Hand-over after the visit to the sailing club's teaching workshop

They want a small tethered underwater camera vehicle to inspect moorings and show pupils the harbour bed. Two a year.

**Use**
- Works to 10 m (IP68) in fresh and sea water.
- Drives ahead, turns, and rises and sinks under control. If power fails it must float up by itself.
- The camera looks from at least 40° below level to 50° above, with some light for close work.
- The pilot sees the depth and gets a leak warning.
- All motors stop when the pilot presses stop or the tether is cut.
- 45 minutes' diving with each motor running half the time. 12 V electrics, 100 W at most.
- Charging must not mean taking the electronics out.

**Handling**
- At most 8 kg, and it must fit their crate, 450 x 450 mm and 330 mm high inside, tether unplugged. It stands on a quay unaided.
- People will lean on it (200 N) and lift it by whatever sticks out. The tether may pull with 190 N.

**Must fit**
- Their tether reel: 30 m, eight cores of 0.25 mm².

**The buyer**
- The club has hand tools and a pillar drill. Pupils will take it apart, so wear parts should be things that local shops sell.
- Aim for about 1,500 euros in materials and bought parts per vehicle.

**Our side**
- We are a small prototype workshop, one person on the job. The printer bed is 300 mm square, and there is no money for injection moulds.

**Design reasoning**

**What 10 metres and a quay ask for**

Ten metres of water is 0.098 MPa, which is mild. Handling is harder: 200 N from a leaning hand, 190 N along the tether, and the whole weight on one arm. A submerged vehicle must also weigh almost what it displaces, so the 8 kg limit caps its volume at about 8 litres.

**Power on board, signals up the tether**

Feeding the motors from the surface would save a battery. But one 0.25 mm² core each way is 0.0175 × 60 / 0.25 = 4.2 ohm, and full load is 8.4 A. Even three cores each way would lose about 12 V, the whole supply. So an 11.1 V, 5 Ah pack goes inside, and the tether carries video, data and the stop loop. The stop relay's coil current runs through the tether and the pilot's button, so opening that loop drops all three motors.

**A hull from the plumber's shelf**

The dry hull is 4 inch schedule 40 PVC pipe, 114.3 mm across with a 6 mm wall. With the camera on the centre plane, a standard servo beside it reaches 41 mm out; a 3 inch pipe has only 39 mm of radius inside. A 6 inch pipe of the same 280 mm length displaces 3.4 litres more and takes the vehicle past 10 kg.

The pipe is sawn, turned, bored and milled. Under the frames its wall is 4.5 mm, but 3 mm in the key slots, where the hoop stress is 0.098 × 111.3 / (2 × 3) = 1.8 MPa.

At the front, a thermoformed acrylic dome lets the camera tilt behind one clear shell. Only its outer face touches the tool, so the back of its flange is faced flat and bonded to a turned PVC ring. Water presses that joint shut.

**A back door that pupils can open**

A cemented pipe cap would be cheapest, but it would lock the battery in. Instead a turned PVC closure slides in on two O-rings, each squeezed 16%. At depth, water pushes it in with 0.098 × π/4 × 103² = 820 N, which its flange takes on the pipe's end. Three M4 screws only resist inside pressure, which a relief valve limits to 0.2 bar, or 170 N. Two of the same screws, run into tapped holes in the flange, jack the closure out by its first 6 mm; a hand on the flange does the rest.

**Pushing water with boat parts**

Three ready-made underwater thrusters with their controllers would take a large share of the cost aim. Bilge pumps are cheap, sealed and sold at any chandler. A 600 gallon-an-hour pump moves 0.63 kg/s through a 15 mm bore at 3.6 m/s, which gives about 2.3 N. One sits on each arm and blows aft: both drive ahead, one turns.

A third pump could only push one way. So the vertical drive uses a pump's bare motor cartridge with a 56 mm model-boat propeller and a reversing bridge. At 0.03 N m and 1,470 rpm it has 4.6 W, ideally 4.7 N of thrust. We expect about 3 N, against 1 N of lift.

**Frames that clamp, stand and carry**

A frame cut from thin plate would need brackets to seat the hull and the skids. Printed PETG makes clamp, arm and leg one piece without a mould. The front frame spans 380 mm, too wide for the bed, and must close into a seat between shoulders, so it is split on the centre line. Each half is 190 by about 240 mm and lies on its back, so that arm and leg bend along the layers. The rear frame is two identical halves, printed flat.

Each frame sits in a groove 1.5 mm deep in the hull, whose shoulders carry the tether's pull at about 0.6 MPa on average. A steel key under each stops the hull from rolling if the clamp relaxes.

A 200 N hand about midway between the frames, plus the vehicle's weight, puts about 75 N on a rear leg. At the clamp-rod hole, 80 mm inboard of the skid's centre, only about 12.7 mm of its 20 mm depth remains. The stress is 75 × 80 / (12.7 × 26² / 6) = 4 MPa, low for PETG.

**Standing, floating and trimming**

The skids are capped 2 inch PVC pipes, tied to the legs with cable ties. They add buoyancy and hide a steel bar each, 22 by 203 mm, set 13 mm below the pipe's axis to keep the weight low. Printed chocks hold the bars.

A hand on the closure's flange sets the skids' length and the size of their ties. Measured from the front frame's face, the flange ends 248 mm aft, the skids touch the floor as far as 216 mm, and the centre of gravity lies at about 65 mm. So the vehicle's 69 N let it tip only at 69 × (216 - 65) / (248 - 216) = 325 N; with pipes 20 mm shorter, about 170 N would do it. A 200 N hand there also levers the hull on the rear frame, and pulls each front skid tie with 200 × (248 - 92) / (2 × (92 - 23)) = 226 N. A tie 3.6 mm wide is rated at only 180 N, so these are 7.6 mm wide and rated at 500 N.

The vehicle displaces 7.11 kg and weighs 7.01 kg, leaving 1 N of lift. Prints and pipe walls vary, so the final trim stays outside: 28 mm stainless discs on a rod through each rear leg. A pair is worth 0.5 N. There are five a side in fresh water and nine in the sea. Moving them fore and aft of the leg sets the pitch.

**Eyes and electronics on one sled**

A 5 mm laser-cut acrylic tray carries the board on top and the battery below, in two printed cradles whose runners slide in the pipe. A printed bracket fixes it to the closure, so both come out together.

The camera sits on a hobby servo. About 10 g at 30 mm needs 0.003 N m; the servo is rated at 0.11 N m. Being dry, it needs no seal. Its laser-cut frame has tabs that are cemented into the tray.

**Leads that let the sled out**

Motor and lamp leads enter through five potted penetrators, in which bared, soldered cores stop water creeping along the strands. Outside, each lead takes one spare turn round the hull. Unwound, that gives about 330 mm; the tray needs 318 mm to come clear, with the camera tilted up. Sockets that could harm each other's circuits take different plugs or coding.

The tether socket, switch and relief valve are twisted by hand, so their hexagons sit in pockets that take the torque. The tether itself is tied to two eyes on the rear frame, and its plug takes no pull.

**Building and servicing**

Ring, dome and keys are bonded to the hull first. The rear frame closes round it, then the front halves with their pumps. The vertical motor goes in between two jaws that close from the sides, because its lead won't pass their bore. Skids, ties and lamps follow, then the sled and closure, and last the trim weights, in water. For service: unplug the tether, take out the vent plug, undo two releasable ties and three screws, unwind the leads, and draw the sled out.

**Check against the brief**

- 10 m, IP68: stresses are low; the seals are to be tested under pressure.
- Crate: met, at 387 wide, 287 high and 401 mm long over the leads' bends.
- Mass: met, 7.0 kg in fresh-water trim and 7.2 kg in sea trim.
- 200 N hand: met between the frames, at up to 6 MPa in the rear leg. Met at the hull's rear end too: the vehicle doesn't tip, and each front skid tie takes 226 N of its rated 500 N. Each rear leg then bears about 345 N, and 345 × 80 / (12.7 × 26² / 6) = 19 MPa, under half of the 45 MPa usual for PETG. On an arm's tip the hand causes 200 × (190 - 100) / (30 × 26² / 6) = 5 MPa where the web ends, and tipping takes 69 × 152 / (190 - 152) = 276 N. A hand on the dome or a pump is to be tested.
- Lifting: met by one arm, at 69 × (190 - 100) / (30 × 26² / 6) = 2 MPa; by a pump, a trim rod or the leads' loops, to be tested.
- 190 N tether pull: met, even with all of it on one eye: 190 × 11 / (16 × 20² / 6) = 2 MPa where that joins its ring.
- Standing unaided: met, on skids 304 mm apart.
- Ahead, turn, rise and sink: missed so far. The motors and their controller are on board, but the pilot's hand control, which must send the commands down the tether, has still to be worked out; thrusts to be tested.
- Floating up unpowered: 1 N by calculation for the vehicle alone, to be set in water. The tether must be weighed in water too, and given floats if it sinks.
- Camera: met, 45° down to 60° up.
- Light: four strips, 2.8 W in all, to be tested in murky water.
- Depth and leak warning: missed so far. Sensor and probe are on board, but the pilot's display, its box and its program have still to be worked out; the model ends at the tether socket.
- Stop: not yet shown. The relay loop is on board. In sea water a cut cable's wet ends may still pass current, so the controller also drops the relay when commands cease; such a cut is to be tested. The pilot's button isn't in the model yet: it must be a bought, latching emergency stop in a splash-proof box, with a normally closed contact in the loop at the tether's dry end. Even the 0.2 A that the loop's fuse allows loses only 0.2 × 4.2 = 0.8 V in the tether.
- 45 minutes: met. With each motor on half the time the whole load averages 4.6 A, and 80% of the pack lasts 52 minutes.
- 12 V, 100 W: met, at the pack's nominal voltage with 8.4 A × 11.1 V = 93 W. Just after charging, 12.6 V could give about 106 W, so above 11.8 V the controller holds both pumps to 85%. That leaves (8.4 - 0.15 × 5) × 12.6 = 96 W, and costs a little thrust.
- Tether: eight contacts for its eight cores; video over 30 m to be tested.
- Charging with the electronics in place: provided, from a 19 V deck supply into the tether socket, with the vent plug out; the charger is to be tested.
- Two a year on our machines: met, with no injection moulds and every print within the bed.
- Wear parts from local shops: met for pumps, ties, servo and propeller; the inch-size skid pipes and caps may have to be ordered where shops stock metric ones. Some are more than a swap: a new pump's lead must be potted into a penetrator, a new servo's lead needs a JST XH plug, and a worn cap is cemented on, so its pipe is renewed with it. Would the club take a spare pair of capped skids with each vehicle?
- Cost: not costed; the parts list must be priced before release. Bilge pumps, plumbing pipe and printed frames serve it.

The trade-offs are plain. There is no astern or sideways thrust. The propeller has no guard and its screw clears the floor by 8 mm, so it needs care around weed and fingers. Before release it must get a guard that keeps fingers out on all sides; how that fits into the 8 mm, and what thrust it costs, has to be worked out and tested. Until then safety for fingers is missed: the model has no guard. The two pumps are identical, not mirrored: their jets lie 164 and 122 mm from the centre plane, and the controller must trim out the turn.

design.py (build123d, millimetres) builds the pieces and their assembly, and ends with product, the parts list, where each made piece names the folder of its shop programs. Its other words: bodies: what moves as one, the first standing still; joins: how the copies of a body hold; joints: a tree, each at 0 in the pose drawn; holds_by: the pair that keeps a setting, or hand, or load; cables: drawn only; order: each copy with the way it comes from, and how far; show: about six seconds of the product at work; in_place: wound, tied or threaded where it sits; yearly: how many are made in a year; spec: the ratings, loads, sizes and flows of such a product; drives: what moves each axis; tools: tool points with their payload. Part 1 of 3:

FILE: design.py
"""Tethered underwater camera vehicle: a domed pipe hull in two clamp frames on pipe skids, with two pump jets, a heave propeller and a tilting camera."""

import math

from build123d import *


# y runs aft from the front of the frame. Heights are measured from the hull's axis.

# Hull: 4 inch schedule 40 pipe
HULL_D, HULL_BORE = 114.3, 102.3
DOME_SEAT = -45
DOME_RIM_D, DOME_D, DOME_LIP_R = 130, 112, 3  # the side that the tool forms: rim, shell, and the radius at its root
DOME_WALL = 3.3  # the mean: a formed dome is thicker at its root (5.6) and thinner at its crown
DOME_FLANGE = 3  # faced from behind, so that the seat is flat however the sheet has thinned
DOME_RISE = DOME_FLANGE + DOME_LIP_R
DOME_Y = DOME_SEAT - DOME_RISE
DOME_RING_D, DOME_BEAD_LAP, DOME_BEAD_H = 134, 1.5, 0.6
DOME_RING_FLOOR, DOME_RING_SOCKET, DOME_RING_PLAY, DOME_RING_BORE, DOME_RECESS, DOME_GLUE = 5, 20, 0.2, 98, 2, 0.15
HULL_FRONT = DOME_SEAT + DOME_RING_FLOOR
HULL_L = 280
HULL_END = HULL_FRONT + HULL_L
SEAT_D, SEAT_PLAY = 111.3, 0.3  # each frame sits between two shoulders, which take the tether's pull
FRAME_KEY_W, FRAME_KEY_L, FRAME_KEY_SUNK, FRAME_KEY_PLAY = 4, 16, 1.5, 0.1  # a DIN 6885 key under each seat keeps the hull from rolling in its frame
SEAL_BORE, SEAL_BORE_L = 103, 40
MOUTH_BORE, MOUTH_L, MOUTH_RAMP = 104.5, 11, 8  # the O-rings pass the screw holes untouched

# Rear closure
CLOSURE_D, CLOSURE_FLANGE, CLOSURE_PLATE, CLOSURE_SPIGOT, CLOSURE_HOLLOW_D = 126, 8, 24, 36, 88  # the flange stands out as a grip
CLOSURE_PLAY, CLOSURE_STEP_L, CLOSURE_LEAD = 0.2, 10, 1
CLOSURE_IN, CLOSURE_OUT = HULL_END + CLOSURE_FLANGE - CLOSURE_PLATE, HULL_END + CLOSURE_FLANGE
JACK_HOLES = [(side * (HULL_D + MOUTH_BORE) / 4, 0) for side in (-1, 1)]  # two closure screws, run in here, push the closure off the tube's end
KEY_D, KEY_L, KEY_HOLE, KEYWAY_W, KEYWAY_DEPTH = 4, 30, 3.94, 4.2, 2.2  # the pin finds its keyway 6 before the first O-ring touches
KEY_AT, KEYWAY_L = (0, -HULL_D / 2), KEY_L - CLOSURE_FLANGE + 3
HULL_RING_BORE, HULL_RING_CORD = 97, 3.5
GROOVE_D, GROOVE_W, GROOVE_STARTS = 97.1, 4.8, (19.5, 27)
RETAINER_AT, RETAINER_ANGLES, RETAINER_DEPTH = 6, (90, 210, 330), 12
PUMP_PORT, LAMP_PORT, HEAVE_PORT = (12, 29), (28, 14), (0, -31)
MOTOR_PORTS = [(-PUMP_PORT[0], PUMP_PORT[1]), PUMP_PORT, HEAVE_PORT]
LAMP_PORTS = [(-LAMP_PORT[0], LAMP_PORT[1]), LAMP_PORT]
TETHER_PORT, SWITCH_PORT, VENT_PORT, SENSOR_PORT = (0, 10), (-23, -22), (23, -22), (0, -10)
KEYED_PORTS, LEAD_PORTS = [TETHER_PORT, SWITCH_PORT, VENT_PORT], MOTOR_PORTS + LAMP_PORTS
PORT_THREAD, PORT_PITCH, PORT_L, PORT_HOLE, PORT_FLATS, PORT_NUT_T = 10, 1.5, 24, 10.2, 16, 4
PORT_RING_CORD, PORT_RING_GROOVE, SWITCH_TAIL = 1.5, 1.15, 10
# What a hand twists has its hexagon sunk in a pocket and a nut inside: the pocket's flanks take the torque, and the nut only holds the seal shut
POCKET_L, POCKET_W, POCKET_R, POCKET_DEPTH = 19.5, PORT_FLATS + 0.2, 4, 5
VENT_HEAD, VENT_BORE, VENT_STEM_D, VENT_STEM_L, VENT_SEAT_L, VENT_CAP_D, VENT_CAP_L = 10, 4, 8, 6, 7.5, 15, 9
PENETRATOR_HEAD, PENETRATOR_L, PENETRATOR_BORE, PENETRATOR_CUP_D, PENETRATOR_CUP_L = 14, 30, 6.5, 10, 11
PENETRATOR_PITCH, PENETRATOR_NUT_FLATS, PENETRATOR_NUT_T = 1, 14, 3
POTTING_L, BARE_FROM, BARE_TO, CORE_SPREAD = 34, 4, -6, 1.3  # in the potting each core is bared and filled with solder, so that no water creeps along it
SOCKET_HEAD, SOCKET_SHELL_D, SOCKET_SHELL_L, SOCKET_BORE, SOCKET_DEPTH, SOCKET_PIN_R = 8, 14, 12, 10, 8, 3  # the plug's locking sleeve screws over the shell

# Skids: 2 inch schedule 40 pipe and slip caps
PIPE_D, PIPE_WALL, PIPE_L = 60.3, 3.9, 325  # long enough that a hand on the closure's flange doesn't tip the vehicle
CAP_D, CAP_L, CAP_END, CAP_EDGE_R, CAP_PLAY = 68, 40, 4, 3, 0.1
SKID_FRONT = -114
BALLAST_D, BALLAST_L, BALLAST_DROP = 22, 203, 13  # leaves 1 N of lift in fresh water
BALLAST_FRONT = -93  # for level trim
CHOCK_L, CHOCK_FLOOR, CHOCK_PLAY, CHOCK_SLIT, BALLAST_PLAY = 14, 4, 0.3, 3, 0.5

# Trim weights on a rod through each rear leg
TRIM_D, TRIM_T, TRIM_AT, TRIM_ROD_L = 28, 6, 175, 110  # a pair takes 0.5 N off the lift; a rod has room for twelve
TRIM_AHEAD, TRIM_BEHIND = 2, 3  # of the leg, for fresh water; sea water takes four more a side, and moving them sets the pitch

# Frames
LEG_ANGLE, LEG_REACH = 47.5, 225  # below level; from the hull's axis to the skid's
SKID_X, SKID_DROP = LEG_REACH * math.cos(math.radians(LEG_ANGLE)), LEG_REACH * math.sin(math.radians(LEG_ANGLE))
AXIS_Z = SKID_DROP + CAP_D / 2
FRAME_T = 30
RING_D, CLAMP_GAP = 130, 1  # at the splits of both frames: a bore 0.2 over size takes 0.3 of it
LUG_W, LUG_TOP = 14, 87
ROD_Z, ROD_L = 78, 190
TEARDROP_REACH, TEARDROP_FLAT = 4, 1.4  # the roof of a bolt hole that is printed lying
ARM_REACH, ARM_ROOT_W, ARM_TIP_W = 190, 28, 25
ARM_SEAM_X, ARM_SEAM = -141, (0.6, 0.5)  # across the left arm
LEG_ROOT, LEG_ROOT_W, LEG_TIP_W = 55, 34, 23
SADDLE_EDGE_R = 1  # the nozzle lays no sharp point
LEG_TIP = LEG_REACH - math.sqrt(PIPE_D ** 2 - LEG_TIP_W ** 2) / 2
WEB_W, WEB_H, WEB_CORNER = 100, 70, 25
WEB_T = 8
CHEEK_IN, CHEEK_OUT, CHEEK_DROP, CHEEK_NOTCH = 20, 67, 102, (35, 74)
CHEEK_T = 24
TIE_RISE, TIE_SLOT = 38, (2.4, 9)  # the tunnel through each leg, from the skid's axis
FRONT_TIE_Y = 23
REAR_Y, REAR_T = 82, 20
REAR_RING_D, REAR_LEG_ROOT_W, REAR_ROD_L = 136, 28, 50
SEATS = [(HULL_END - y - depth - SEAT_PLAY, HULL_END - y + SEAT_PLAY) for y, depth in ((REAR_Y, REAR_T), (0, FRAME_T))]  # from the tube's rear end
FRAME_KEYS = [(near + far) / 2 for near, far in SEATS]
BRIDLE_R, BRIDLE_ANGLE, BRIDLE_EYE_D, BRIDLE_HOLE = 72, 55, 18, 8  # the tether is tied here, so that its plug takes no pull
LEAD_R, LEAD_WAY, LEAD_BOSS_D = 59, 5, 26  # notches for the lamp wires, open to the hull
PUMP_LEAD_ANGLE, HEAVE_LEAD_ANGLE, HULL_TIES, HULL_TIE_W = 32, -80, (135, 210), 4.8  # where the leads are tied to the hull
COIL_Y, COIL_PITCH, COIL_LIFT = 152, 40, 1.8  # the leads' spare turn, between the two ties
EDGE = 0.5

# Lamps: sealed LED tape
LAMP_L, LAMP_W, LAMP_T, LAMP_PITCH = 52, 9, 2.4, 16.7
ARM_LAMP_R, LEG_LAMP_R = 106, 114

# Bilge pumps, measured from the strainer's base
PUMP_X, PUMP_Y, PUMP_Z, PUMP_L = 143, 67, 12, 94
STRAINER_L, STRAINER_BASE_D, STRAINER_TOP_D, STRAINER_SLOT_L, STRAINER_SLOTS = 40, 70, 59, 28, 28
WAIST_D, WAIST_END, FLARE_D, FLARE_END = 55, 57, 67, 75.5
BAYONET_AT, BAYONET_W, BAYONET_SPAN, BAYONET_START = 66.3, 3.4, 62, 32
DETENT_ANGLE, DETENT_L, DETENT_H = 38, 14, 1  # the ramp in each slot, from the slot's start
PUMP_CAP_D, PUMP_CAP_RIBS, PUMP_LID_T = 73, 32, 3
PUMP_WALL = 2
VOLUTE_AT, VOLUTE_D, INLET_D = 12, 44, 16
OUTLET_AT, OUTLET_D, OUTLET_BORE, OUTLET_OFFSET, OUTLET_REACH = 26, 19, 15, 8, 58  # for 3/4 inch hose
NOSE_AT = 28.5
IMPELLER_D, IMPELLER_L, IMPELLER_VANES = 31, 12, 4
VANE_TRAIL, VANE_R = 50, 11  # the vanes sweep back, against the turn that whirls the water into the outlet
CRADLE_W, CRADLE_H, CRADLE_DEPTH, CRADLE_FLOOR, CRADLE_PITCH = 12, 24, 18, 5, 11
CRADLE_BAR, CRADLE_PLATE, CRADLE_REACH, CRADLE_PLAY = 10, 4, 58, 0.4
MOUNT_HOLES, MOUNT_PILOT, MOUNT_BOSS_D, MOUNT_BOSS_H = [(PUMP_Z, y) for y in (-14, 14)], 2.8, 8, 10  # in the strainer's base
MOUNT_SCREW_D, MOUNT_SCREW_L = 3.5, 13

# Motor cartridge, measured from its nose
NOSE_D, NOSE_L, NOSE_NOTCHES = 32, 27.5, 8
COLLAR_D, COLLAR_L = 47, 11
COLLAR_RING_AT, COLLAR_RING_BORE, COLLAR_RING_CORD = 31.5, 42, 3.2
BARREL_D, CARTRIDGE_L = 44, 54.5
BOOT_D, BOOT_AT, BOOT_REACH = 7, 58.3, 20
CAN_D, CAN_AT, CAN_L, CAN_END, MAGNET_BORE = 27.7, 8, 44.5, 4, 22.4  # a motor of the 385 size
BUSH_D, LIP_SEAL_D, LIP_SEAL_L = 8, 10, 4
SHAFT_D, SHAFT_OUT, SHAFT_FLAT, SHAFT_FLAT_L = 3.17, 16, 1.1, 13  # the flat's height above the axis

# Heave thruster
HEAVE_Y, HEAVE_NOSE = 60, -142.5
JAW_H = CARTRIDGE_L - NOSE_L - COLLAR_L
JAW_Z = HEAVE_NOSE + CARTRIDGE_L - JAW_H / 2
JAW_WALL, JAW_FOOT_W, JAW_SCREWS, JAW_EAR_W, JAW_BOLT_AT, JAW_GAP = 6, 50, (34, 44), 9, 33, 2
COUPLER_D, COUPLER_L, COUPLER_GAP, COUPLER_BORE = 13, 23.5, 5.5, 3.2
COUPLER_EDGE, COUPLER_MOUTH = 0.8, 0.3
COUPLER_THREAD_L, SET_SCREW_AT, SET_SCREW_L = 12, 18, 5
COUPLER_Z = HEAVE_NOSE - COUPLER_GAP - COUPLER_L
DOG_W, DOG_H, DOG_ANGLE = 2.5, 2, 112
HUB_D, HUB_TAIL_D, HUB_L, BLADES, BLADE_ANGLE = 9, 7.6, 17.5, 3, -27
# Blade rows: angle from the trailing edge, reach, drop at the root, drop at the tip, thickness at the root
BLADE = [(0, 27.5, 15.5, 19.8, 0.6), (15, 28, 13.3, 16.7, 2), (32, 26.5, 10.7, 13, 2.8), (50, 24, 8, 9, 3), (68, 20, 5.3, 5.5, 2.8), (85, 13.5, 2.8, 2.6, 2), (100, 5.5, 0.6, 0.6, 0.6)]

# Cable ties
TIE_W, TIE_T, TIE_HEAD = 3.6, 1.2, (6.4, 6.2, 4.6)
SKID_TIE_W, SKID_TIE_HEAD = 7.6, (9, 10.5, 5.5)  # a hand on the hull's rear end pulls the front ones with 226 N
SKID_TIE_TAIL = [(-35, 15), (-91, -2.5), (-107, -13.5)]
ARM_TIE_X, PUMP_TIE_X, PUMP_TIE_TURN, WAIST_TIE_AT = 181, 143, 52, 55
TIE_SEAT_W, TIE_SEAT_DEPTH = 4.6, 1.25  # keeps the slanting tie from sliding along the arm

# Tray and camera
TRAY_T, TRAY_W, TRAY_FRONT = 5, 94, -78
TRAY_TAIL_W, TRAY_TAIL_Y, TRAY_WINDOW = 76, 199, (0, 176, 54, 20)
TRAY_NUT_NOTCH = (24, 8)  # round the tether socket's nut
CAMERA_NOTCH, SERVO_LEAD_NOTCH = (-18, 10, -40), (31, -64)  # left, right, back; left, back
CAMERA_LEAD_SLOT = (-12.5, -31, 11, 6)  # its plug passes
SERVO_X, TILT_Y, TILT_Z, TILT_POSE = 14, -53, -10.4, 48  # the ears' seat; the output's axis; degrees above level
TILT_LOW, TILT_HIGH = -45 - TILT_POSE, 60 - TILT_POSE  # from 45 degrees below level to 60 above
SERVO_L, SERVO_W, SERVO_UP, SERVO_DOWN, SERVO_AXIS = 40.4, 20, 10, 26.7, 10.1  # standard servo
SERVO_EARS, SERVO_EAR_T, SERVO_HOLES = 54.5, 2.5, (49.5, 10)
SERVO_MID = SERVO_AXIS - SERVO_L / 2
SERVO_BOSS_D, SERVO_BOSS_TOP, SPLINE_D, SPLINE_TOP, SPLINE_TEETH, SPLINE_THREAD_L = 13, 11.6, 5.9, 15.4, 25, 4.8
HORN_TOP, HORN_T, HORN_HUB_D, HORN_REACH, HORN_TIP_D = 16.6, 2, 8.4, 17, 4.4
SERVO_FRAME_L, SERVO_FRAME_BAR, SERVO_TAB_W, SERVO_PLAY, SERVO_LEAD_WAY = 61, 5, 7, 0.6, (1.6, 5)
HORN_PLAY, GLUE_PLAY = 0.25, 0.6
CAMERA_W, CAMERA_DEPTH, CAMERA_AT, LENS_D, LENS_L = 13, 7, 24, 10, 5
CAMERA_ARM_W, CAMERA_ARM_TOP, CAMERA_PAD_T, CAMERA_LIP = 12.5, 21.5, 3, 1.2
BRACKET_H, BRACKET_BASE, BRACKET_ARM_W, BRACKET_REACH = 12, 8, 10, 43
BRACKET_BOLT_X, BRACKET_HOLE_DEPTH, BRACKET_SCREW_X, BRACKET_SCREW_PITCH = 16, 12, 33, 12
BRACKET_SCREWS = [(x, CLOSURE_IN - BRACKET_REACH + BRACKET_ARM_W / 2 + y) for y in (0, BRACKET_SCREW_PITCH) for x in (-BRACKET_SCREW_X, BRACKET_SCREW_X)]

# Battery and controller
BATTERY_L, BATTERY_W, BATTERY_H, BATTERY_Y = 140, 44, 25, 86
BATTERY_PLAY, BATTERY_PAD, BATTERY_PAD_GAP = 0.5, (30, 15, 3), 2  # each side of the largest pack; the foam is squeezed by a third
STRAP_T, STRAP_WALL, STRAP_FLANGE, STRAP_STOP, STRAP_LEDGE, STRAP_SCREW_X = 12, 4, 9, 2, 6, 42
RUNNER_PLAY, RUNNER_RAMP, RUNNER_ANGLE = 1, 5, 30  # the play lets them into a pipe with the thickest wall
PROBE_L, PROBE_DROP = 20, 44
STRAP_SPAN = BATTERY_L + 2 * (STRAP_STOP + BATTERY_PLAY) - STRAP_T
STRAP_SCREWS = [(x, BATTERY_Y + y) for y in (-STRAP_SPAN / 2, STRAP_SPAN / 2) for x in (-STRAP_SCREW_X, STRAP_SCREW_X)]
BOARD_W, BOARD_L, BOARD_T, BOARD_CORNER_R, BOARD_Y, STANDOFF_L = 82, 120, 1.6, 3, 86, 8
BOARD_HOLE_D, BOARD_HOLES = 3.2, [(x, y) for y in (-56, 56) for x in (-37, 37)]
BOARD_SCREWS = [(x, BOARD_Y + y) for x, y in BOARD_HOLES]
BOARD_TOP = TRAY_T + STANDOFF_L + BOARD_T
POWER_PITCH, POWER_ROW, POWER_PLUG_END, POWER_WIRE_Z = 5.08, 50, 20, 6  # Phoenix MSTB; each of the four has its coding keys set differently
POWER_SOCKETS = {"battery": -20.4, "left pump": -6.8, "right pump": 6.8, "heave": 20.4}
# JST XH and PH. Header and plug: length beyond the row of pins, depth, and height when mated
SIGNAL_PITCH = {"XH": 2.5, "PH": 2}
SIGNAL_HEADER, SIGNAL_PLUG = {"XH": (4.9, 5.75, 7), "PH": (3.9, 4.5, 6)}, {"XH": (3.2, 4, 10), "PH": (2.6, 3.2, 8)}
# Signal sockets: x, y, angle, series, ways. The sensors have a series of their own, so that sockets which take the same plug have their supply on the same pins
SIGNAL_SOCKETS = {"tether": (13, -3, 0, "XH", 8), "left lamps": (-31, -18, 90, "XH", 4), "right lamps": (31, -18, 90, "XH", 4),
                  "camera": (-23, -54, 0, "XH", 3), "servo": (24, -54, 0, "XH", 3), "switch": (4, 8, 0, "XH", 2),
                  "depth": (-9, -3, 0, "PH", 4), "thermistor": (15, 8, 0, "PH", 3), "leak": (-20, -14, 0, "PH", 2)}
SIGNAL_PIECES = {"XH": "Connector {}-way", "PH": "Sensor connector {}-way"}
MOTOR_LEAD_D, MOTOR_CORE_D, MOTOR_COPPER_D = 4.5, 2, 1.2
LAMP_WIRE_D, LAMP_COPPER_D, LAMP_WIRE_SPREAD, WIRE_PITCH = 1.2, 0.6, 0.8, 1.3
LEAD_BEND, LEAD_AIR = 3.3, 0.2  # a bend's radius in diameters; the gap to the hull

# Fasteners: clearance holes, and holes for heat-set inserts (diameter, depth)
CLEAR = {3: 3.4, 3.5: 4, 4: 4.5, 6: 6.6}
NUTS = {3: (5.5, 2.4, 4), 4: (7, 3.2, 5), 6: (10, 5.2, 7)}  # across flats, height, height with a nylon insert
INSERT_HOLE = {3: (4, 7.5), 4: (5, 8.5)}
WASHER_D, WASHER_BORE, WASHER_T = 18, 6.4, 1.6  # ISO 7093 M6
SMALL_WASHER_D, SMALL_WASHER_BORE, SMALL_WASHER_T = 7, 3.2, 0.5  # ISO 7089 M3
LOCK_D, LOCK_BORE, LOCK_T = 7.6, 4.1, 0.9  # DIN 127 M4

STANDING = (Align.CENTER, Align.CENTER, Align.MIN)
HANGING = (Align.CENTER, Align.CENTER, Align.MAX)


def polar(r, angle):
    return r * math.cos(math.radians(angle)), r * math.sin(math.radians(angle))


def across(y):
    """The plane across the hull at y, seen from the front."""
    return Plane.XZ.offset(-y)


def turned(*profile):
    """A half section (r, z), ready to revolve about Z."""
    with BuildSketch(Plane.XZ) as section:
        with BuildLine():
            Polyline(*profile, close=True)
        make_face()
    return section.sketch


def taper(x0, w0, x1, w1):
    """Corners of a bar along x that narrows from w0 to w1."""
    return [(x0, -w0 / 2), (x1, -w1 / 2), (x1, w1 / 2), (x0, w0 / 2)]


# ---------------------------------------------------------------- Hull

def make_hull_tube():
    r = HULL_D / 2
    with BuildPart() as tube:
        revolve(turned((MOUTH_BORE / 2 + EDGE, 0), (r - EDGE, 0), (r, EDGE), (r, HULL_L), (HULL_BORE / 2, HULL_L), (HULL_BORE / 2, SEAL_BORE_L + 1),
                       (SEAL_BORE / 2, SEAL_BORE_L), (SEAL_BORE / 2, MOUTH_L + MOUTH_RAMP), (MOUTH_BORE / 2, MOUTH_L), (MOUTH_BORE / 2, EDGE)), Axis.Z)
        chamfer(tube.faces().sort_by(Axis.Z)[-1].outer_wire().edges(), EDGE)
        for near, far in SEATS:
            revolve(turned((SEAT_D / 2, near), (r, near), (r, far), (SEAT_D / 2, far)), Axis.Z, mode=Mode.SUBTRACT)
        with BuildSketch(Plane.XZ.offset(r)):
            SlotOverall(2 * KEYWAY_L, KEYWAY_W, rotation=90)
        extrude(amount=-KEYWAY_DEPTH, mode=Mode.SUBTRACT)
        with BuildSketch(Plane.XZ.offset(SEAT_D / 2)):
            with Locations(*[(0, z) for z in FRAME_KEYS]):
                SlotOverall(FRAME_KEY_L + FRAME_KEY_PLAY, FRAME_KEY_W + FRAME_KEY_PLAY, rotation=90)
        extrude(amount=-FRAME_KEY_SUNK, mode=Mode.SUBTRACT)
        with Locations(*[Rot(0, 0, a) * Location((r, 0, RETAINER_AT), (0, 90, 0)) for a in RETAINER_ANGLES]):
            Hole(CLEAR[4] / 2, 10)
    return tube.part


def make_dome():
    outer, inner, root, back = DOME_D / 2, DOME_D / 2 - DOME_WALL, DOME_D / 2 + DOME_LIP_R, DOME_FLANGE - DOME_WALL
    with BuildPart() as dome:
        with BuildSketch(Plane.XZ):
            with BuildLine():
                Polyline((root, back), (DOME_RIM_D / 2, back), (DOME_RIM_D / 2, DOME_FLANGE), (root, DOME_FLANGE))
                RadiusArc((root, DOME_FLANGE), (outer, DOME_RISE), DOME_LIP_R)
                CenterArc((0, DOME_RISE), outer, 0, 90)
                Line((0, DOME_RISE + outer), (0, DOME_RISE + inner))
                CenterArc((0, DOME_RISE), inner, 0, 90)
                RadiusArc((root, back), (inner, DOME_RISE), DOME_LIP_R + DOME_WALL)
            make_face()
        revolve(axis=Axis.Z)
        split(bisect_by=Plane.XY)  # the faced seat
    return dome.part


def make_dome_ring():
    """Cemented over the tube's end. The dome lies on its flat seat and is centred by its rim in the recess: nothing touches the shell's untooled inside."""
    r, bore, recess = DOME_RING_D / 2, DOME_RING_BORE / 2, DOME_RIM_D / 2 + DOME_GLUE
    socket, back = (HULL_D + DOME_RING_PLAY) / 2, -DOME_RING_FLOOR - DOME_RING_SOCKET
    with BuildPart() as ring:
        revolve(turned((bore + EDGE, 0), (recess, 0), (recess, DOME_RECESS - EDGE), (recess + EDGE, DOME_RECESS), (r, DOME_RECESS), (r, back + EDGE), (r - EDGE, back),
                       (socket + EDGE, back), (socket, back + EDGE), (socket, -DOME_RING_FLOOR), (bore + EDGE, -DOME_RING_FLOOR), (bore, -DOME_RING_FLOOR + EDGE), (bore, -EDGE)), Axis.Z)
    return ring.part


def make_dome_bead():
    """Sealant over the mouth of the glued seam: a second seal, which gives as dome and ring move."""
    rim, edge, recess = DOME_RIM_D / 2, DOME_RING_D / 2, DOME_RIM_D / 2 + DOME_GLUE
    with BuildPart() as bead:
        with BuildSketch(Plane.XZ):
            with BuildLine():
                Polyline((rim - DOME_BEAD_LAP, DOME_FLANGE), (rim, DOME_FLANGE), (rim, DOME_RECESS - EDGE), (recess, DOME_RECESS - EDGE), (recess + EDGE, DOME_RECESS), (edge, DOME_RECESS))
                ThreePointArc((edge, DOME_RECESS), (rim, DOME_FLANGE + DOME_BEAD_H), (rim - DOME_BEAD_LAP, DOME_FLANGE))
            make_face()
        revolve(axis=Axis.Z)
    return bead.part


def make_rear_closure():
    r, step, spigot, hollow = CLOSURE_D / 2, (MOUTH_BORE - CLOSURE_PLAY) / 2, (SEAL_BORE - CLOSURE_PLAY) / 2, CLOSURE_HOLLOW_D / 2
    floor = CLOSURE_PLATE - CLOSURE_FLANGE
    with BuildPart() as closure:
        revolve(turned((0, -CLOSURE_FLANGE), (r - CLOSURE_LEAD, -CLOSURE_FLANGE), (r, CLOSURE_LEAD - CLOSURE_FLANGE),
                       (r, -CLOSURE_LEAD), (r - CLOSURE_LEAD, 0), (step, 0), (step, CLOSURE_STEP_L),
                       (spigot, CLOSURE_STEP_L + step - spigot), (spigot, CLOSURE_SPIGOT - CLOSURE_LEAD), (spigot - CLOSURE_LEAD, CLOSURE_SPIGOT),
                       (hollow + EDGE, CLOSURE_SPIGOT), (hollow, CLOSURE_SPIGOT - EDGE), (hollow, floor), (0, floor)), Axis.Z)
        for z in GROOVE_STARTS:
            revolve(turned((GROOVE_D / 2, z), (r, z), (r, z + GROOVE_W), (GROOVE_D / 2, z + GROOVE_W)), Axis.Z, mode=Mode.SUBTRACT)
        with BuildSketch(Plane.XY.offset(-CLOSURE_FLANGE)):
            with Locations(*KEYED_PORTS):
                RectangleRounded(POCKET_L, POCKET_W, POCKET_R)
        extrude(amount=POCKET_DEPTH, mode=Mode.SUBTRACT)
        chamfer([edge for mouth in closure.faces().sort_by(Axis.Z)[0].inner_wires() for edge in mouth.edges()], EDGE)
        with Locations(*LEAD_PORTS, *KEYED_PORTS):
            Hole(PORT_HOLE / 2)
        with Locations(SENSOR_PORT):
            Hole(PORT_THREAD / 2)  # M10
        with Locations(*JACK_HOLES):
            Hole(2)  # M4
        with Locations(KEY_AT):
            Hole(KEY_HOLE / 2)
        with Locations(*[(x, -BRACKET_H / 2, floor) for x in (-BRACKET_BOLT_X, BRACKET_BOLT_X)]):
            Hole(2, BRACKET_HOLE_DEPTH)  # M4
        with Locations(*[Rot(0, 0, a) * Location((step, 0, RETAINER_AT), (0, 90, 0)) for a in RETAINER_ANGLES]):
            Hole(2, RETAINER_DEPTH)  # M4
    return closure.part


def make_penetrator():  # it comes out with its lead
    with BuildPart() as bolt:
        add(hexagon_head_bolt(PENETRATOR_HEAD, PENETRATOR_L))
        with Locations((0, 0, PENETRATOR_HEAD)):
            CounterBoreHole(PENETRATOR_BORE / 2, PENETRATOR_CUP_D / 2, PENETRATOR_CUP_L)
    return bolt.part


def make_potting(lead_d, lead_spots, copper_d, core_d, core_spots):
    """It grips the lead in the penetrator's cup, and shuts round the bare, soldered cores behind."""
    with BuildPart() as plug:
        with Locations((0, 0, PENETRATOR_HEAD)):
            Cylinder(PENETRATOR_CUP_D / 2 - 0.02, PENETRATOR_CUP_L, align=HANGING)
            Cylinder(PENETRATOR_BORE / 2 - 0.02, POTTING_L, align=HANGING)
        with Locations(*[(x, y, BARE_FROM) for x, y in lead_spots]):
            Cylinder(lead_d / 2, PENETRATOR_HEAD, align=STANDING, mode=Mode.SUBTRACT)
        with Locations(*[(x, y, BARE_TO) for x, y in core_spots]):
            Hole(copper_d / 2)
            Cylinder(core_d / 2, PENETRATOR_L, align=HANGING, mode=Mode.SUBTRACT)
    return plug.part


def make_o_ring(bore, cord):
    with BuildPart() as ring:
        Torus((bore + cord) / 2, cord / 2)
    return ring.part


def hexagon_head_bolt(head, length):
    """An M10 bulkhead bolt with a groove for its O-ring under the head."""
    with BuildPart() as bolt:
        extrude(hexagon(PORT_FLATS), amount=head)
        chamfer(bolt.faces().sort_by(Axis.Z)[-1].edges(), EDGE)
        Cylinder(PORT_THREAD / 2 + PORT_RING_CORD + 0.4, PORT_RING_GROOVE, align=STANDING, mode=Mode.SUBTRACT)
        with Locations((0, 0, -length)):
            Cylinder(PORT_THREAD / 2, length + PORT_RING_GROOVE, align=STANDING)
    return bolt.part


def hexagon(flats):
    with BuildSketch() as outline:
        RegularPolygon(flats / 2, 6, major_radius=False)
    return outline.sketch


def make_tether_socket():
    """An underwater bulkhead connector. Its contacts and leads are potted in the body, so that it holds the water back with or without its plug."""
    with BuildPart() as socket:
        add(hexagon_head_bolt(SOCKET_HEAD, PORT_L))
        with Locations((0, 0, SOCKET_HEAD)):
            Cylinder(SOCKET_SHELL_D / 2, SOCKET_SHELL_L, align=STANDING)
        chamfer(socket.faces().sort_by(Axis.Z)[-1].edges(), EDGE)
        with BuildSketch(Plane.XY.offset(SOCKET_HEAD + SOCKET_SHELL_L)):
            Circle(SOCKET_BORE / 2)
            with Locations((0, SOCKET_BORE / 2)):
                Rectangle(1.5, 1.5, mode=Mode.SUBTRACT)  # the key
        extrude(amount=-SOCKET_DEPTH, mode=Mode.SUBTRACT)
        with Locations((0, 0, SOCKET_HEAD + SOCKET_SHELL_L - SOCKET_DEPTH)):
            with PolarLocations(SOCKET_PIN_R, 8):
                Hole(0.5, 4)
    return socket.part


def make_hexagon_sleeve(flats, bore, length):
    with BuildPart() as sleeve:
        extrude(hexagon(flats), amount=length)
        Hole(bore / 2)
    return sleeve.part


def make_main_switch_body():
    with BuildPart() as body:
        add(hexagon_head_bolt(6, PORT_L))
        with Locations((0, 0, -PORT_L)):
            Cylinder(4, SWITCH_TAIL, align=HANGING)  # the contacts, and the lead's sleeve
        with Locations((0, 0, 6)):
            Hole(3.05, 14)
    return body.part


def make_main_switch_knob():
    with BuildPart() as knob:
        with BuildSketch(Plane.XY.offset(6.1)):
            Circle(8.5)
            with PolarLocations(9.5, 8):
                Circle(2, mode=Mode.SUBTRACT)
        extrude(amount=10)
        with Locations((0, 0, 6.1)):
            Cylinder(3, 14, align=HANGING)
    return knob.part


def make_depth_sensor():
    with BuildPart() as sensor:
        add(hexagon_head_bolt(7, PORT_L))
        with Locations((0, 0, 7)):
            Hole(1.6, 3)  # to the gel-covered cell
    return sensor.part


def make_relief_valve():
    with BuildPart() as valve:
        add(hexagon_head_bolt(VENT_HEAD, PORT_L))
        with Locations((0, 0, VENT_HEAD)):
            CounterBoreHole(VENT_BORE / 2, VENT_STEM_D / 2, VENT_SEAT_L)
    return valve.part


def make_vent_plug():
    """The valve's plug, with the sprung poppet between its bore and its outlets. It is taken out for charging, for the leak test and while the closure moves."""
    with BuildPart() as plug:
        with Locations((0, 0, VENT_HEAD)):
            Cylinder(VENT_CAP_D / 2, VENT_CAP_L, align=STANDING)
            with PolarLocations(VENT_CAP_D / 2 + 0.5, 12):
                Cylinder(1, VENT_CAP_L, align=STANDING, mode=Mode.SUBTRACT)
            Cylinder(VENT_STEM_D / 2, VENT_STEM_L, align=HANGING)
            Cylinder(VENT_BORE / 2, VENT_STEM_L, align=HANGING, mode=Mode.SUBTRACT)
        with Locations(Location((0, 0, VENT_HEAD + VENT_CAP_L / 2), (0, 90, 0))):
            Hole(1.5)
    return plug.part


# ---------------------------------------------------------------- Frames

LEG = Rot(0, 0, -LEG_ANGLE)


def clamp_outline(ring_d, leg_root_w):
    """A full disc with a lug above and below, and the leg that ends in a saddle on the skid."""
    with BuildSketch() as outline:
        Circle(ring_d / 2)
        Rectangle(2 * LUG_W, 2 * LUG_TOP)
        with Locations(LEG):
            Polygon(*taper(LEG_ROOT, leg_root_w, LEG_TIP, LEG_TIP_W), align=None)
            with Locations((LEG_REACH, 0)):
                Circle(PIPE_D / 2, mode=Mode.SUBTRACT)
        fillet(outline.vertices().sort_by_distance((0, 0, 0))[-2:], SADDLE_EDGE_R)
    return outline.sketch


def clamp_cuts(depth, tie_y):
    """The hull's seat with its lead-ins, the lamp wires' notches, the split, the key's notch, the bolt holes and the tunnel for the skid's tie."""
    with BuildPart() as cuts:
        with Locations(Rot(-90, 0, 0)):
            Cylinder(SEAT_D / 2, depth, align=STANDING)
            Cone(SEAT_D / 2 + EDGE, SEAT_D / 2, EDGE, align=STANDING)
            with Locations((0, 0, depth)):
                Cone(SEAT_D / 2, SEAT_D / 2 + EDGE, EDGE, align=HANGING)
        with BuildSketch(across(depth)):
            for angle in (0, -LEG_ANGLE):
                SlotCenterPoint(polar(LEAD_R - LEAD_WAY, angle), polar(LEAD_R, angle), LEAD_WAY)
        extrude(amount=depth)
        with Locations((CLAMP_GAP / 2, 0, 0)):
            Box(RING_D, depth, 3 * LUG_TOP, align=(Align.MAX, Align.MIN, Align.CENTER))
        # The notch leaves the key as much room as the split has, so that it takes none of the clamp's draw
        Box(FRAME_KEY_W + CLAMP_GAP, depth, SEAT_D / 2 + FRAME_KEY_W - FRAME_KEY_SUNK + EDGE, align=(Align.CENTER, Align.MIN, Align.MAX))
        with BuildSketch(Plane.YZ):  # teardrop holes; the lower one runs on through the leg, for the rod
            with Locations((depth / 2, -ROD_Z), (depth / 2, ROD_Z)):
                Circle(CLEAR[6] / 2)
                Polygon(polar(CLEAR[6] / 2, 135), (-TEARDROP_REACH, TEARDROP_FLAT / 2), (-TEARDROP_REACH, -TEARDROP_FLAT / 2), polar(CLEAR[6] / 2, 225), align=None)
        extrude(amount=ARM_REACH)
        with Locations(Rot(0, LEG_ANGLE, 0) * Pos(LEG_REACH - TIE_RISE, tie_y, 0)):
            Box(*TIE_SLOT, 2 * LEG_TIP_W, align=(Align.MAX, Align.CENTER, Align.CENTER))
    return cuts.part


def make_front_frame_right():
    notch_x, notch_z = CHEEK_NOTCH
    with BuildPart() as frame:
        with BuildSketch(across(FRAME_T)):
            add(clamp_outline(RING_D, LEG_ROOT_W))
            Polygon(*taper(0, ARM_ROOT_W, ARM_REACH, ARM_TIP_W), align=None)
        extrude(amount=FRAME_T)
        with BuildSketch(across(FRAME_T)):  # the web that braces lug, arm and leg
            Polygon((0, -notch_z), (WEB_W - WEB_CORNER + WEB_H - notch_z, -notch_z), (WEB_W, WEB_CORNER - WEB_H), (WEB_W, WEB_H - WEB_CORNER),
                    (WEB_W - WEB_CORNER, WEB_H), (0, WEB_H), align=None)
        extrude(amount=WEB_T)
        with BuildSketch(across(FRAME_T)):  # the cheek that carries the heave motor
            Polygon((CHEEK_IN, -CHEEK_DROP), (CHEEK_OUT, -CHEEK_DROP), (CHEEK_OUT, -notch_z), (notch_x, -notch_x), (notch_x, -notch_z), (CHEEK_IN, -notch_z), align=None)
        extrude(amount=CHEEK_T)
        add(clamp_cuts(FRAME_T, FRONT_TIE_Y), mode=Mode.SUBTRACT)
        with Locations((ARM_TIE_X, 0, 0)):
            Box(TIE_SEAT_W, 2 * TIE_SEAT_DEPTH, ARM_ROOT_W, mode=Mode.SUBTRACT)
        for size, spots in ((3, [(PUMP_X, z) for z in (-CRADLE_PITCH / 2, CRADLE_PITCH / 2)]), (4, [(x, JAW_Z) for x in JAW_SCREWS])):
            with BuildSketch(across(FRAME_T)):
                with Locations(*spots):
                    Circle(INSERT_HOLE[size][0] / 2)
            extrude(amount=INSERT_HOLE[size][1], mode=Mode.SUBTRACT)
    return frame.part


def make_front_frame_left():
    with BuildPart() as frame:
        add(make_front_frame_right())
        mirror(about=Plane.YZ, mode=Mode.REPLACE)
        with Locations((ARM_SEAM_X, 0, 0)):
            Box(*ARM_SEAM, ARM_ROOT_W, align=(Align.CENTER, Align.MIN, Align.CENTER), mode=Mode.SUBTRACT)
    return frame.part


def make_rear_frame_half():
    with BuildPart() as frame:
        with BuildSketch(across(REAR_T)):
            add(clamp_outline(REAR_RING_D, REAR_LEG_ROOT_W))
            with Locations(polar(BRIDLE_R, BRIDLE_ANGLE)):
                Circle(BRIDLE_EYE_D / 2)
                Circle(BRIDLE_HOLE / 2, mode=Mode.SUBTRACT)
            with Locations((LEAD_R, 0)):
                Circle(LEAD_BOSS_D / 2)
            with Locations(polar(TRIM_AT, -LEG_ANGLE)):
                Circle(CLEAR[6] / 2, mode=Mode.SUBTRACT)
        extrude(amount=REAR_T)
        add(clamp_cuts(REAR_T, REAR_T / 2), mode=Mode.SUBTRACT)
    return frame.part


def make_pump_cradle():
    """A saddle for the pump's waist, and a plate for its strainer's base. Two screws there stop the pump sliding, and aim its jet aft."""
    base, axis = -PUMP_L / 2, PUMP_Y - FRAME_T
    with BuildPart() as cradle:
        with Locations((base, CRADLE_H / 2, 0)):
            Box(-base, CRADLE_BAR, CRADLE_BAR, align=(Align.MIN, Align.MAX, Align.MIN))
        with Locations(Location((base, -PUMP_Z, axis), (0, 90, 0))):
            Cone(STRAINER_BASE_D / 2 + CRADLE_PLAY, STRAINER_TOP_D / 2 + CRADLE_PLAY, STRAINER_L + CRADLE_PLAY, align=STANDING, mode=Mode.SUBTRACT)
        Box(CRADLE_W, CRADLE_H, CRADLE_DEPTH, align=STANDING)
        with Locations(Location((0, -PUMP_Z, axis), (0, 90, 0))):
            Hole(WAIST_D / 2, CRADLE_W)
        with Locations((base, 0, 0)):
            Box(CRADLE_PLATE, CRADLE_H, CRADLE_REACH, align=(Align.MAX, Align.CENTER, Align.MIN))
        chamfer(cradle.edges().filter_by(Axis.Y).group_by(Axis.Z)[-1], 2 * EDGE)
        with Locations(*[Location((base, drop - PUMP_Z, axis + y), (0, 90, 0)) for drop, y in MOUNT_HOLES]):
            Hole(CLEAR[MOUNT_SCREW_D] / 2, CRADLE_PLATE)
        with Locations(*[(0, y, CRADLE_DEPTH) for y in (-CRADLE_PITCH / 2, CRADLE_PITCH / 2)]):
            CounterBoreHole(CLEAR[3] / 2, 3.2, CRADLE_DEPTH - CRADLE_FLOOR)
    return cradle.part


def make_motor_jaw():
    foot = FRAME_T - HEAVE_Y
    with BuildPart() as jaw:
        with BuildSketch():
            Circle(BARREL_D / 2 + JAW_WALL)
            with Locations((0, foot)):
                Rectangle(JAW_FOOT_W, JAW_WALL, align=Align.MIN)
                Rectangle(BARREL_D / 2 + JAW_WALL, -foot, align=Align.MIN)
            Rectangle(JAW_EAR_W, JAW_BOLT_AT + JAW_WALL, align=Align.MIN)
            Circle(BARREL_D / 2, mode=Mode.SUBTRACT)
            with Locations((JAW_GAP / 2, 0)):
                Rectangle(BARREL_D, 3 * BARREL_D, align=(Align.MAX, Align.CENTER), mode=Mode.SUBTRACT)
        extrude(amount=JAW_H / 2, both=True)
        chamfer(jaw.edges().filter_by(GeomType.CIRCLE).filter_by(lambda e: abs(e.radius - BARREL_D / 2) < 0.01), EDGE)
        with Locations(*[Location((x, foot, 0), (90, 0, 0)) for x in JAW_SCREWS], Location((0, JAW_BOLT_AT, 0), (0, 90, 0))):
            Hole(CLEAR[4] / 2)
    return jaw.part


def make_led_strip():
    with BuildPart() as strip:
        Box(LAMP_L, LAMP_W, LAMP_T - 0.4, align=STANDING)
        fillet(strip.edges().filter_by(Axis.X).group_by(Axis.Z)[-1], 1.5)
        with GridLocations(LAMP_PITCH, 0, 3, 1):
            Box(5, 5, LAMP_T, align=STANDING)
    return strip.part


# ---------------------------------------------------------------- Skids

def make_skid_pipe():
    with BuildPart() as pipe:
        with BuildSketch():
            Circle(PIPE_D / 2)
            Circle(PIPE_D / 2 - PIPE_WALL, mode=Mode.SUBTRACT)
        extrude(amount=PIPE_L)
    return pipe.part


def make_skid_cap():
    with BuildPart() as cap:
        Cylinder(CAP_D / 2, CAP_L, align=STANDING)
        fillet(cap.edges().sort_by(Axis.Z)[0], CAP_EDGE_R)
        with Locations((0, 0, CAP_L)):
            CounterSinkHole((PIPE_D + CAP_PLAY) / 2, PIPE_D / 2 + 0.8, CAP_L - CAP_END, 90)
    return cap.part


def make_ballast_bar():
    with BuildPart() as bar:
        Cylinder(BALLAST_D / 2, BALLAST_L, align=STANDING)
    return bar.part


def make_ballast_chock():
    with BuildPart() as chock:
        Cylinder((PIPE_D - CHOCK_PLAY) / 2 - PIPE_WALL, CHOCK_L, align=STANDING)
        chamfer(chock.edges().filter_by(GeomType.CIRCLE), EDGE)
        with Locations((0, -BALLAST_DROP, CHOCK_L)):
            CounterSinkHole((BALLAST_D + BALLAST_PLAY) / 2, BALLAST_D / 2 + 0.7, CHOCK_L - CHOCK_FLOOR, 90)
        with Locations((0, BALLAST_DROP, 0)):
            Hole(10)  # for a finger, and to let the air by
            Box(CHOCK_SLIT, PIPE_D, CHOCK_L, align=(Align.CENTER, Align.MIN, Align.MIN), mode=Mode.SUBTRACT)  # so that it springs into a pipe that runs small
    return chock.part


def make_trim_weight():
    with BuildPart() as weight:
        Cylinder(TRIM_D / 2, TRIM_T, align=STANDING)
        Hole(CLEAR[6] / 2)
    return weight.part


# ---------------------------------------------------------------- Cable ties

def tie_loop(r, reach, left, right):
    """A strap drawn tight round a circle at the origin and two corners at x = -reach."""
    touch = [polar(r, math.degrees(math.atan2(y, -reach)) % 360 - way * math.degrees(math.acos(r / math.hypot(reach, y)))) for y, way in ((left, 1), (right, -1))]
    with BuildSketch() as inside:
        with BuildLine():
            Polyline(touch[0], (-reach, left), (-reach, right), touch[1])
            ThreePointArc(touch[1], (r, 0), touch[0])
        make_face()
    with BuildSketch() as loop:
        add(inside.sketch)
        offset(amount=TIE_T)
        add(inside.sketch, mode=Mode.SUBTRACT)
    return loop.sketch


def tie_head(size=TIE_HEAD):
    with BuildPart() as head:
        Box(*size, align=STANDING)
        fillet(head.edges().filter_by(Axis.Z), TIE_T)
        fillet(head.faces().sort_by(Axis.Z)[-1].edges(), TIE_T / 2)
    return head.part


def make_skid_tie():
    half = LEG_TIP_W / 2 + 0.5
    with BuildPart() as tie:
        with BuildSketch():
            add(tie_loop(PIPE_D / 2, TIE_RISE, half, -half), rotation=-LEG_ANGLE)
            for a, b in zip(SKID_TIE_TAIL, SKID_TIE_TAIL[1:]):
                SlotCenterPoint(((a[0] + b[0]) / 2, (a[1] + b[1]) / 2), b, TIE_T)
        extrude(amount=SKID_TIE_W / 2, both=True)
        with Locations(Plane((*polar(36, 159), 0), z_dir=(*polar(1, 191), 0), x_dir=(*polar(1, 101), 0))):
            add(tie_head(SKID_TIE_HEAD))
    return tie.part


def make_pump_tie_right():
    """Two ties end to end, from the seat at the arm's tip round the pump's waist."""
    half = ARM_TIP_W / 2 + 0.15
    with BuildPart() as tie:
        with BuildSketch(Plane.YZ):
            with Locations((PUMP_Y, PUMP_Z)):
                add(tie_loop(WAIST_D / 2, PUMP_Y - TIE_SEAT_DEPTH, half - PUMP_Z, -half - PUMP_Z))
        extrude(amount=ARM_REACH)
        with BuildSketch():
            way = [(ARM_TIE_X, -TIE_T), (ARM_TIE_X, TIE_SEAT_DEPTH), (PUMP_TIE_X, PUMP_TIE_TURN), (PUMP_TIE_X, PUMP_Y + WAIST_D)]
            Polygon(*[(x + TIE_W / 2, y) for x, y in way], *[(x - TIE_W / 2, y) for x, y in way[::-1]], align=None)
        extrude(amount=WAIST_D, both=True, mode=Mode.INTERSECT)
        with Locations(Pos(ARM_TIE_X, 2, half), Location((ARM_TIE_X, 2, -half), (180, 0, 0))):
            add(tie_head())
    return tie.part


def make_pump_tie_left():
    with BuildPart() as tie:
        add(make_pump_tie_right())
        mirror(about=Plane.YZ, mode=Mode.REPLACE)
    return tie.part

def make_waist_tie():
    with BuildPart() as tie:
        with BuildSketch():
            Circle(WAIST_D / 2 + TIE_T)
            Circle(WAIST_D / 2, mode=Mode.SUBTRACT)
        extrude(amount=TIE_W / 2, both=True)
        with Locations(Rot(0, 0, 140) * Location((WAIST_D / 2 + 0.3, 0, 0), (0, 90, 0))):
            add(tie_head())
    return tie.part


def make_hull_tie():  # binds the leads to the hull
    bulges = [(a, MOTOR_LEAD_D + COIL_LIFT) for a in (PUMP_LEAD_ANGLE, 180 - PUMP_LEAD_ANGLE, HEAVE_LEAD_ANGLE)] + [(a, 1.5 * LAMP_WIRE_D) for a in (0, 180, -LEG_ANGLE, 180 + LEG_ANGLE)]
    with BuildSketch() as inside:
        Circle(HULL_D / 2)
        for angle, d in bulges:
            reach = HULL_D / 2 + d + 0.6
            spread = math.degrees(math.acos(HULL_D / 2 / reach))
            Polygon((0, 0), polar(HULL_D / 2, angle - spread), polar(reach, angle), polar(HULL_D / 2, angle + spread), align=None)
    with BuildPart() as tie:
        with BuildSketch():
            add(inside.sketch)
            scale(by=1 + 2 * TIE_T / HULL_D, about=(0, 0, 0))
            add(inside.sketch, mode=Mode.SUBTRACT)
        extrude(amount=HULL_TIE_W / 2, both=True)
        with Locations(Rot(0, 0, 90) * Location((HULL_D / 2 + 0.3, 0, 0), (0, 90, 0))):
            add(tie_head())
    return tie.part


# ---------------------------------------------------------------- Bilge pumps: z runs from the strainer to the cap, x down, y aft

OUTLET = Location((OUTLET_OFFSET, 0, OUTLET_AT), (-90, 0, 0))


def make_pump_strainer():
    base, top = STRAINER_BASE_D / 2, STRAINER_TOP_D / 2
    with BuildPart() as strainer:
        Cone(base, top, STRAINER_L, align=STANDING)
        fillet(strainer.edges().filter_by(GeomType.CIRCLE), 1.2)
        for wide, deep, high, blend in ((26, 5, STRAINER_L - 4, 2), (20, 15, 13, 2.5)):  # the latch's pad and its thumb tab
            with BuildPart(mode=Mode.PRIVATE) as pad:
                Box(wide, deep, high, align=STANDING)
                fillet(pad.faces().sort_by(Axis.Y)[0].edges().sort_by(Axis.Z)[1:], blend)
            with Locations((0, -top, 0)):
                add(pad.part)
        with BuildSketch(Plane.XZ):  # the mounting foot
            Polygon((top, 5), (base + 7.5, 5), (base + 7.5, 2), (base + 10, 2), (base + 10, 22), (base + 7.5, 22), (base + 7.5, 19), (top, 19), align=None)
            with Locations((base + 3.5, 13)):
                Rectangle(8, 7, mode=Mode.SUBTRACT)
        extrude(amount=5, both=True)
        with Locations((0, 0, PUMP_WALL)):
            Cone(base - PUMP_WALL - 0.3, WAIST_D / 2 + 0.05, STRAINER_L - PUMP_WALL, align=STANDING, mode=Mode.SUBTRACT)
        with Locations(*MOUNT_HOLES):
            Cylinder(MOUNT_BOSS_D / 2, MOUNT_BOSS_H, align=STANDING)
            Cylinder(MOUNT_PILOT / 2, MOUNT_BOSS_H, align=STANDING, mode=Mode.SUBTRACT)
        slots = [a for a in (360 / STRAINER_SLOTS * k for k in range(STRAINER_SLOTS)) if 30 < abs(a - 270) and 12 < a < 348]
        with Locations(*[Rot(0, 0, a) * Pos(base - 3, 0, 0) for a in slots]):
            Box(12, 1.8, STRAINER_SLOT_L, align=STANDING, mode=Mode.SUBTRACT)
        with Locations((0, -top, 16)):
            Box(14, 12, 6, align=STANDING, mode=Mode.SUBTRACT)  # the window for the housing's catch
        with Locations(OUTLET):
            Cylinder(OUTLET_D / 2 + 0.3, OUTLET_REACH, align=STANDING, mode=Mode.SUBTRACT)
    return strainer.part


def bayonet(r, span, width):
    """Two opposite sectors, for the slots in the housing and the lugs of the cap."""
    with BuildPart() as sectors:
        for start in (BAYONET_START, BAYONET_START + 180):
            with BuildSketch(Plane.XY.offset(BAYONET_AT + BAYONET_W - width)):
                Polygon((0, 0), *[polar(2 * r, start + span * k / 2) for k in range(3)], align=None)
                Circle(r, mode=Mode.INTERSECT)
            extrude(amount=width)
    return sectors.part


def make_pump_housing():
    waist, seat, volute, collar = WAIST_D / 2, COLLAR_D / 2 + 0.2, VOLUTE_D / 2, NOSE_AT + NOSE_L
    with BuildPart() as housing:
        with BuildSketch(Plane.XZ):
            with BuildLine():
                Polyline((FLARE_D / 2, FLARE_END), (FLARE_D / 2 - PUMP_WALL, FLARE_END), (waist, BAYONET_AT), (seat, BAYONET_AT), (seat, collar - 2.5), (volute, collar - 2.5),
                         (volute, VOLUTE_AT + PUMP_WALL), (INLET_D / 2, VOLUTE_AT + PUMP_WALL), (INLET_D / 2, VOLUTE_AT), (volute + PUMP_WALL, VOLUTE_AT),
                         (volute + PUMP_WALL, STRAINER_L - 4), (waist, STRAINER_L - 2), (waist, WAIST_END))
                TangentArc((waist, WAIST_END), (FLARE_D / 2, FLARE_END), tangent=(0, 1))
            make_face()
        revolve(axis=Axis.Z)
        with Locations(OUTLET * Pos(0, 0, 10)):
            Cylinder(OUTLET_D / 2, OUTLET_REACH - 10, align=STANDING)
        with Locations((0, -volute, 16.2)):
            Box(13.4, 10, 5.6, align=(Align.CENTER, Align.MAX, Align.MIN))  # the catch for the strainer
        with Locations((0, 0, VOLUTE_AT + PUMP_WALL)):
            Cylinder(volute, STRAINER_L - VOLUTE_AT, align=STANDING, mode=Mode.SUBTRACT)
        with Locations(OUTLET):
            Cylinder(OUTLET_BORE / 2, OUTLET_REACH, align=STANDING, mode=Mode.SUBTRACT)
        with BuildPart(mode=Mode.PRIVATE) as slots:
            add(bayonet(FLARE_D, BAYONET_SPAN, BAYONET_W))
            for turn in (0, 180):
                with BuildSketch(Plane.YZ.rotated((0, 0, BAYONET_START + DETENT_ANGLE + turn))):
                    with Locations((0, BAYONET_AT + BAYONET_W)):
                        Polygon((-DETENT_L / 2, 0), (0, -DETENT_H), (DETENT_L / 2, 0), align=None)
                extrude(amount=FLARE_D, mode=Mode.SUBTRACT)
            Cylinder(waist + 1.9, FLARE_END, align=STANDING, mode=Mode.SUBTRACT)
            add(bayonet(waist + 1.9, BAYONET_SPAN, BAYONET_W))
        add(slots.part, mode=Mode.SUBTRACT)
    return housing.part


def make_pump_cap():
    bore, low, high = BARREL_D / 2 + 0.2, NOSE_AT + NOSE_L + COLLAR_L, PUMP_L - PUMP_LID_T
    with BuildPart() as cap:
        revolve(turned((bore, low), (WAIST_D / 2, low), (FLARE_D / 2 - PUMP_WALL - 0.3, FLARE_END), (PUMP_CAP_D / 2 - 3.5, high), (bore, high)), Axis.Z)
        with BuildPart(mode=Mode.PRIVATE) as rib:
            extrude(turned((WAIST_D / 2, FLARE_END), (FLARE_D / 2 + 0.3, FLARE_END), (PUMP_CAP_D / 2, high), (WAIST_D / 2, high)), amount=1.2, both=True)
        with PolarLocations(0, PUMP_CAP_RIBS):
            add(rib.part)
        add(bayonet(WAIST_D / 2 + 1.7, BAYONET_SPAN - 3, BAYONET_AT + BAYONET_W - low))
        Cylinder(bore, high, align=STANDING, mode=Mode.SUBTRACT)
        with Locations(Location((0, 0, NOSE_AT + BOOT_AT), (-90, 0, 0))):
            Cylinder(BOOT_D / 2 - 0.5, PUMP_CAP_D, align=STANDING, mode=Mode.SUBTRACT)
    return cap.part


def make_pump_lid():
    with BuildPart() as lid:
        with Locations((0, 0, PUMP_L)):
            Cylinder(PUMP_CAP_D / 2, PUMP_LID_T, align=HANGING)
        fillet(lid.edges().sort_by(Axis.Z)[-1], 1.5)
        with Locations((0, 0, PUMP_L)):
            Hole(PUMP_CAP_D / 2 - 6, 0.6)
    return lid.part


def make_impeller():
    with BuildPart() as impeller:
        with BuildSketch(Plane.XY.offset(-1)):
            Circle(4)
            with BuildSketch(mode=Mode.PRIVATE) as vane:
                with BuildLine():
                    RadiusArc((3, 0), polar(IMPELLER_D / 2 - 1, -VANE_TRAIL), VANE_R)
                trace(line_width=1.6)
            with PolarLocations(0, IMPELLER_VANES):
                add(vane.sketch)
        extrude(amount=-IMPELLER_L)
        with Locations((0, 0, -SHAFT_OUT + SHAFT_FLAT_L)):
            Cylinder(IMPELLER_D / 2, 2, align=STANDING)
        with BuildSketch():
            Circle(SHAFT_D / 2)
        extrude(amount=SHAFT_FLAT_L - SHAFT_OUT, mode=Mode.SUBTRACT)
        with BuildSketch():
            Circle(SHAFT_D / 2)
            with Locations((SHAFT_FLAT, 0)):
                Rectangle(SHAFT_D, SHAFT_D, align=(Align.MIN, Align.CENTER), mode=Mode.SUBTRACT)
        extrude(amount=-SHAFT_OUT, mode=Mode.SUBTRACT)
    return impeller.part


# ---------------------------------------------------------------- Motor cartridge: z runs from the nose to the lead

def make_cartridge_case():
    nose, collar, barrel, top = NOSE_D / 2, COLLAR_D / 2, BARREL_D / 2, NOSE_L + COLLAR_L
    groove, low, high = COLLAR_RING_BORE / 2, COLLAR_RING_AT - 2, COLLAR_RING_AT + 2
    with BuildPart() as case:
        revolve(turned((0, 0), (nose, 0), (nose, NOSE_L), (collar, NOSE_L), (collar, low), (groove, low), (groove, high), (collar, high), (collar, top), (barrel, top),
                       (barrel, CARTRIDGE_L), (0, CARTRIDGE_L)), Axis.Z)
        fillet(case.edges().sort_by(Axis.Z)[0], 2.5)
        with Locations((0, 0, NOSE_L)):
            with PolarLocations(collar - 2.2, 2, 90):
                Box(4, 6, 2.5, align=HANGING)  # lugs that seat in the pump's housing
        with PolarLocations(nose, NOSE_NOTCHES):
            Box(3, 2.8, 5.5, align=STANDING, mode=Mode.SUBTRACT)
        with BuildSketch(Plane.XZ.offset(-BOOT_REACH)):  # the lead's boot
            with Locations((0, BOOT_AT)):
                Circle(BOOT_D / 2)
                Rectangle(BOOT_D, BOOT_AT - CARTRIDGE_L, align=(Align.CENTER, Align.MAX))
        extrude(amount=BOOT_REACH - 6)
        revolve(turned((0, 0), (LIP_SEAL_D / 2, 0), (LIP_SEAL_D / 2, LIP_SEAL_L), (SHAFT_D, LIP_SEAL_L), (SHAFT_D, CAN_AT), (CAN_D / 2 + 0.03, CAN_AT),
                       (CAN_D / 2 + 0.03, CAN_AT + CAN_L), (0, CAN_AT + CAN_L)), Axis.Z, mode=Mode.SUBTRACT)
    return case.part


def make_motor_stator():  # can, magnets and brush plate
    with BuildPart() as stator:
        with Locations((0, 0, CAN_AT)):
            Cylinder(CAN_D / 2, CAN_L, align=STANDING)
        with Locations((0, 0, CAN_AT + CAN_END)):
            Cylinder(MAGNET_BORE / 2, CAN_L - 2 * CAN_END, align=STANDING, mode=Mode.SUBTRACT)
        Hole(BUSH_D / 2)
    return stator.part


def make_motor_rotor():  # shaft, thrust collars, armature and commutator
    r, low, high, iron = SHAFT_D / 2, CAN_AT + CAN_END + 0.1, CAN_AT + CAN_L - CAN_END - 0.1, MAGNET_BORE / 2 - 0.4
    with BuildPart() as rotor:
        revolve(turned((0, -SHAFT_OUT), (r - 0.3, -SHAFT_OUT), (r, 0.3 - SHAFT_OUT), (r, low), (3, low), (3, low + 2), (8, low + 2), (iron, low + 5), (iron, high - 12), (8, high - 9),
                       (3.5, high - 9), (3.5, high), (r, high), (r, high + CAN_END - 0.5), (0, high + CAN_END - 0.5)), Axis.Z)
        with Locations((SHAFT_FLAT, 0, -SHAFT_OUT)):
            Box(SHAFT_D, SHAFT_D, SHAFT_FLAT_L, align=(Align.MIN, Align.CENTER, Align.MIN), mode=Mode.SUBTRACT)
    return rotor.part


def make_sleeve(outside, bore, length):
    with BuildPart() as sleeve:
        Cylinder(outside / 2, length, align=STANDING)
        Hole(bore / 2)
    return sleeve.part
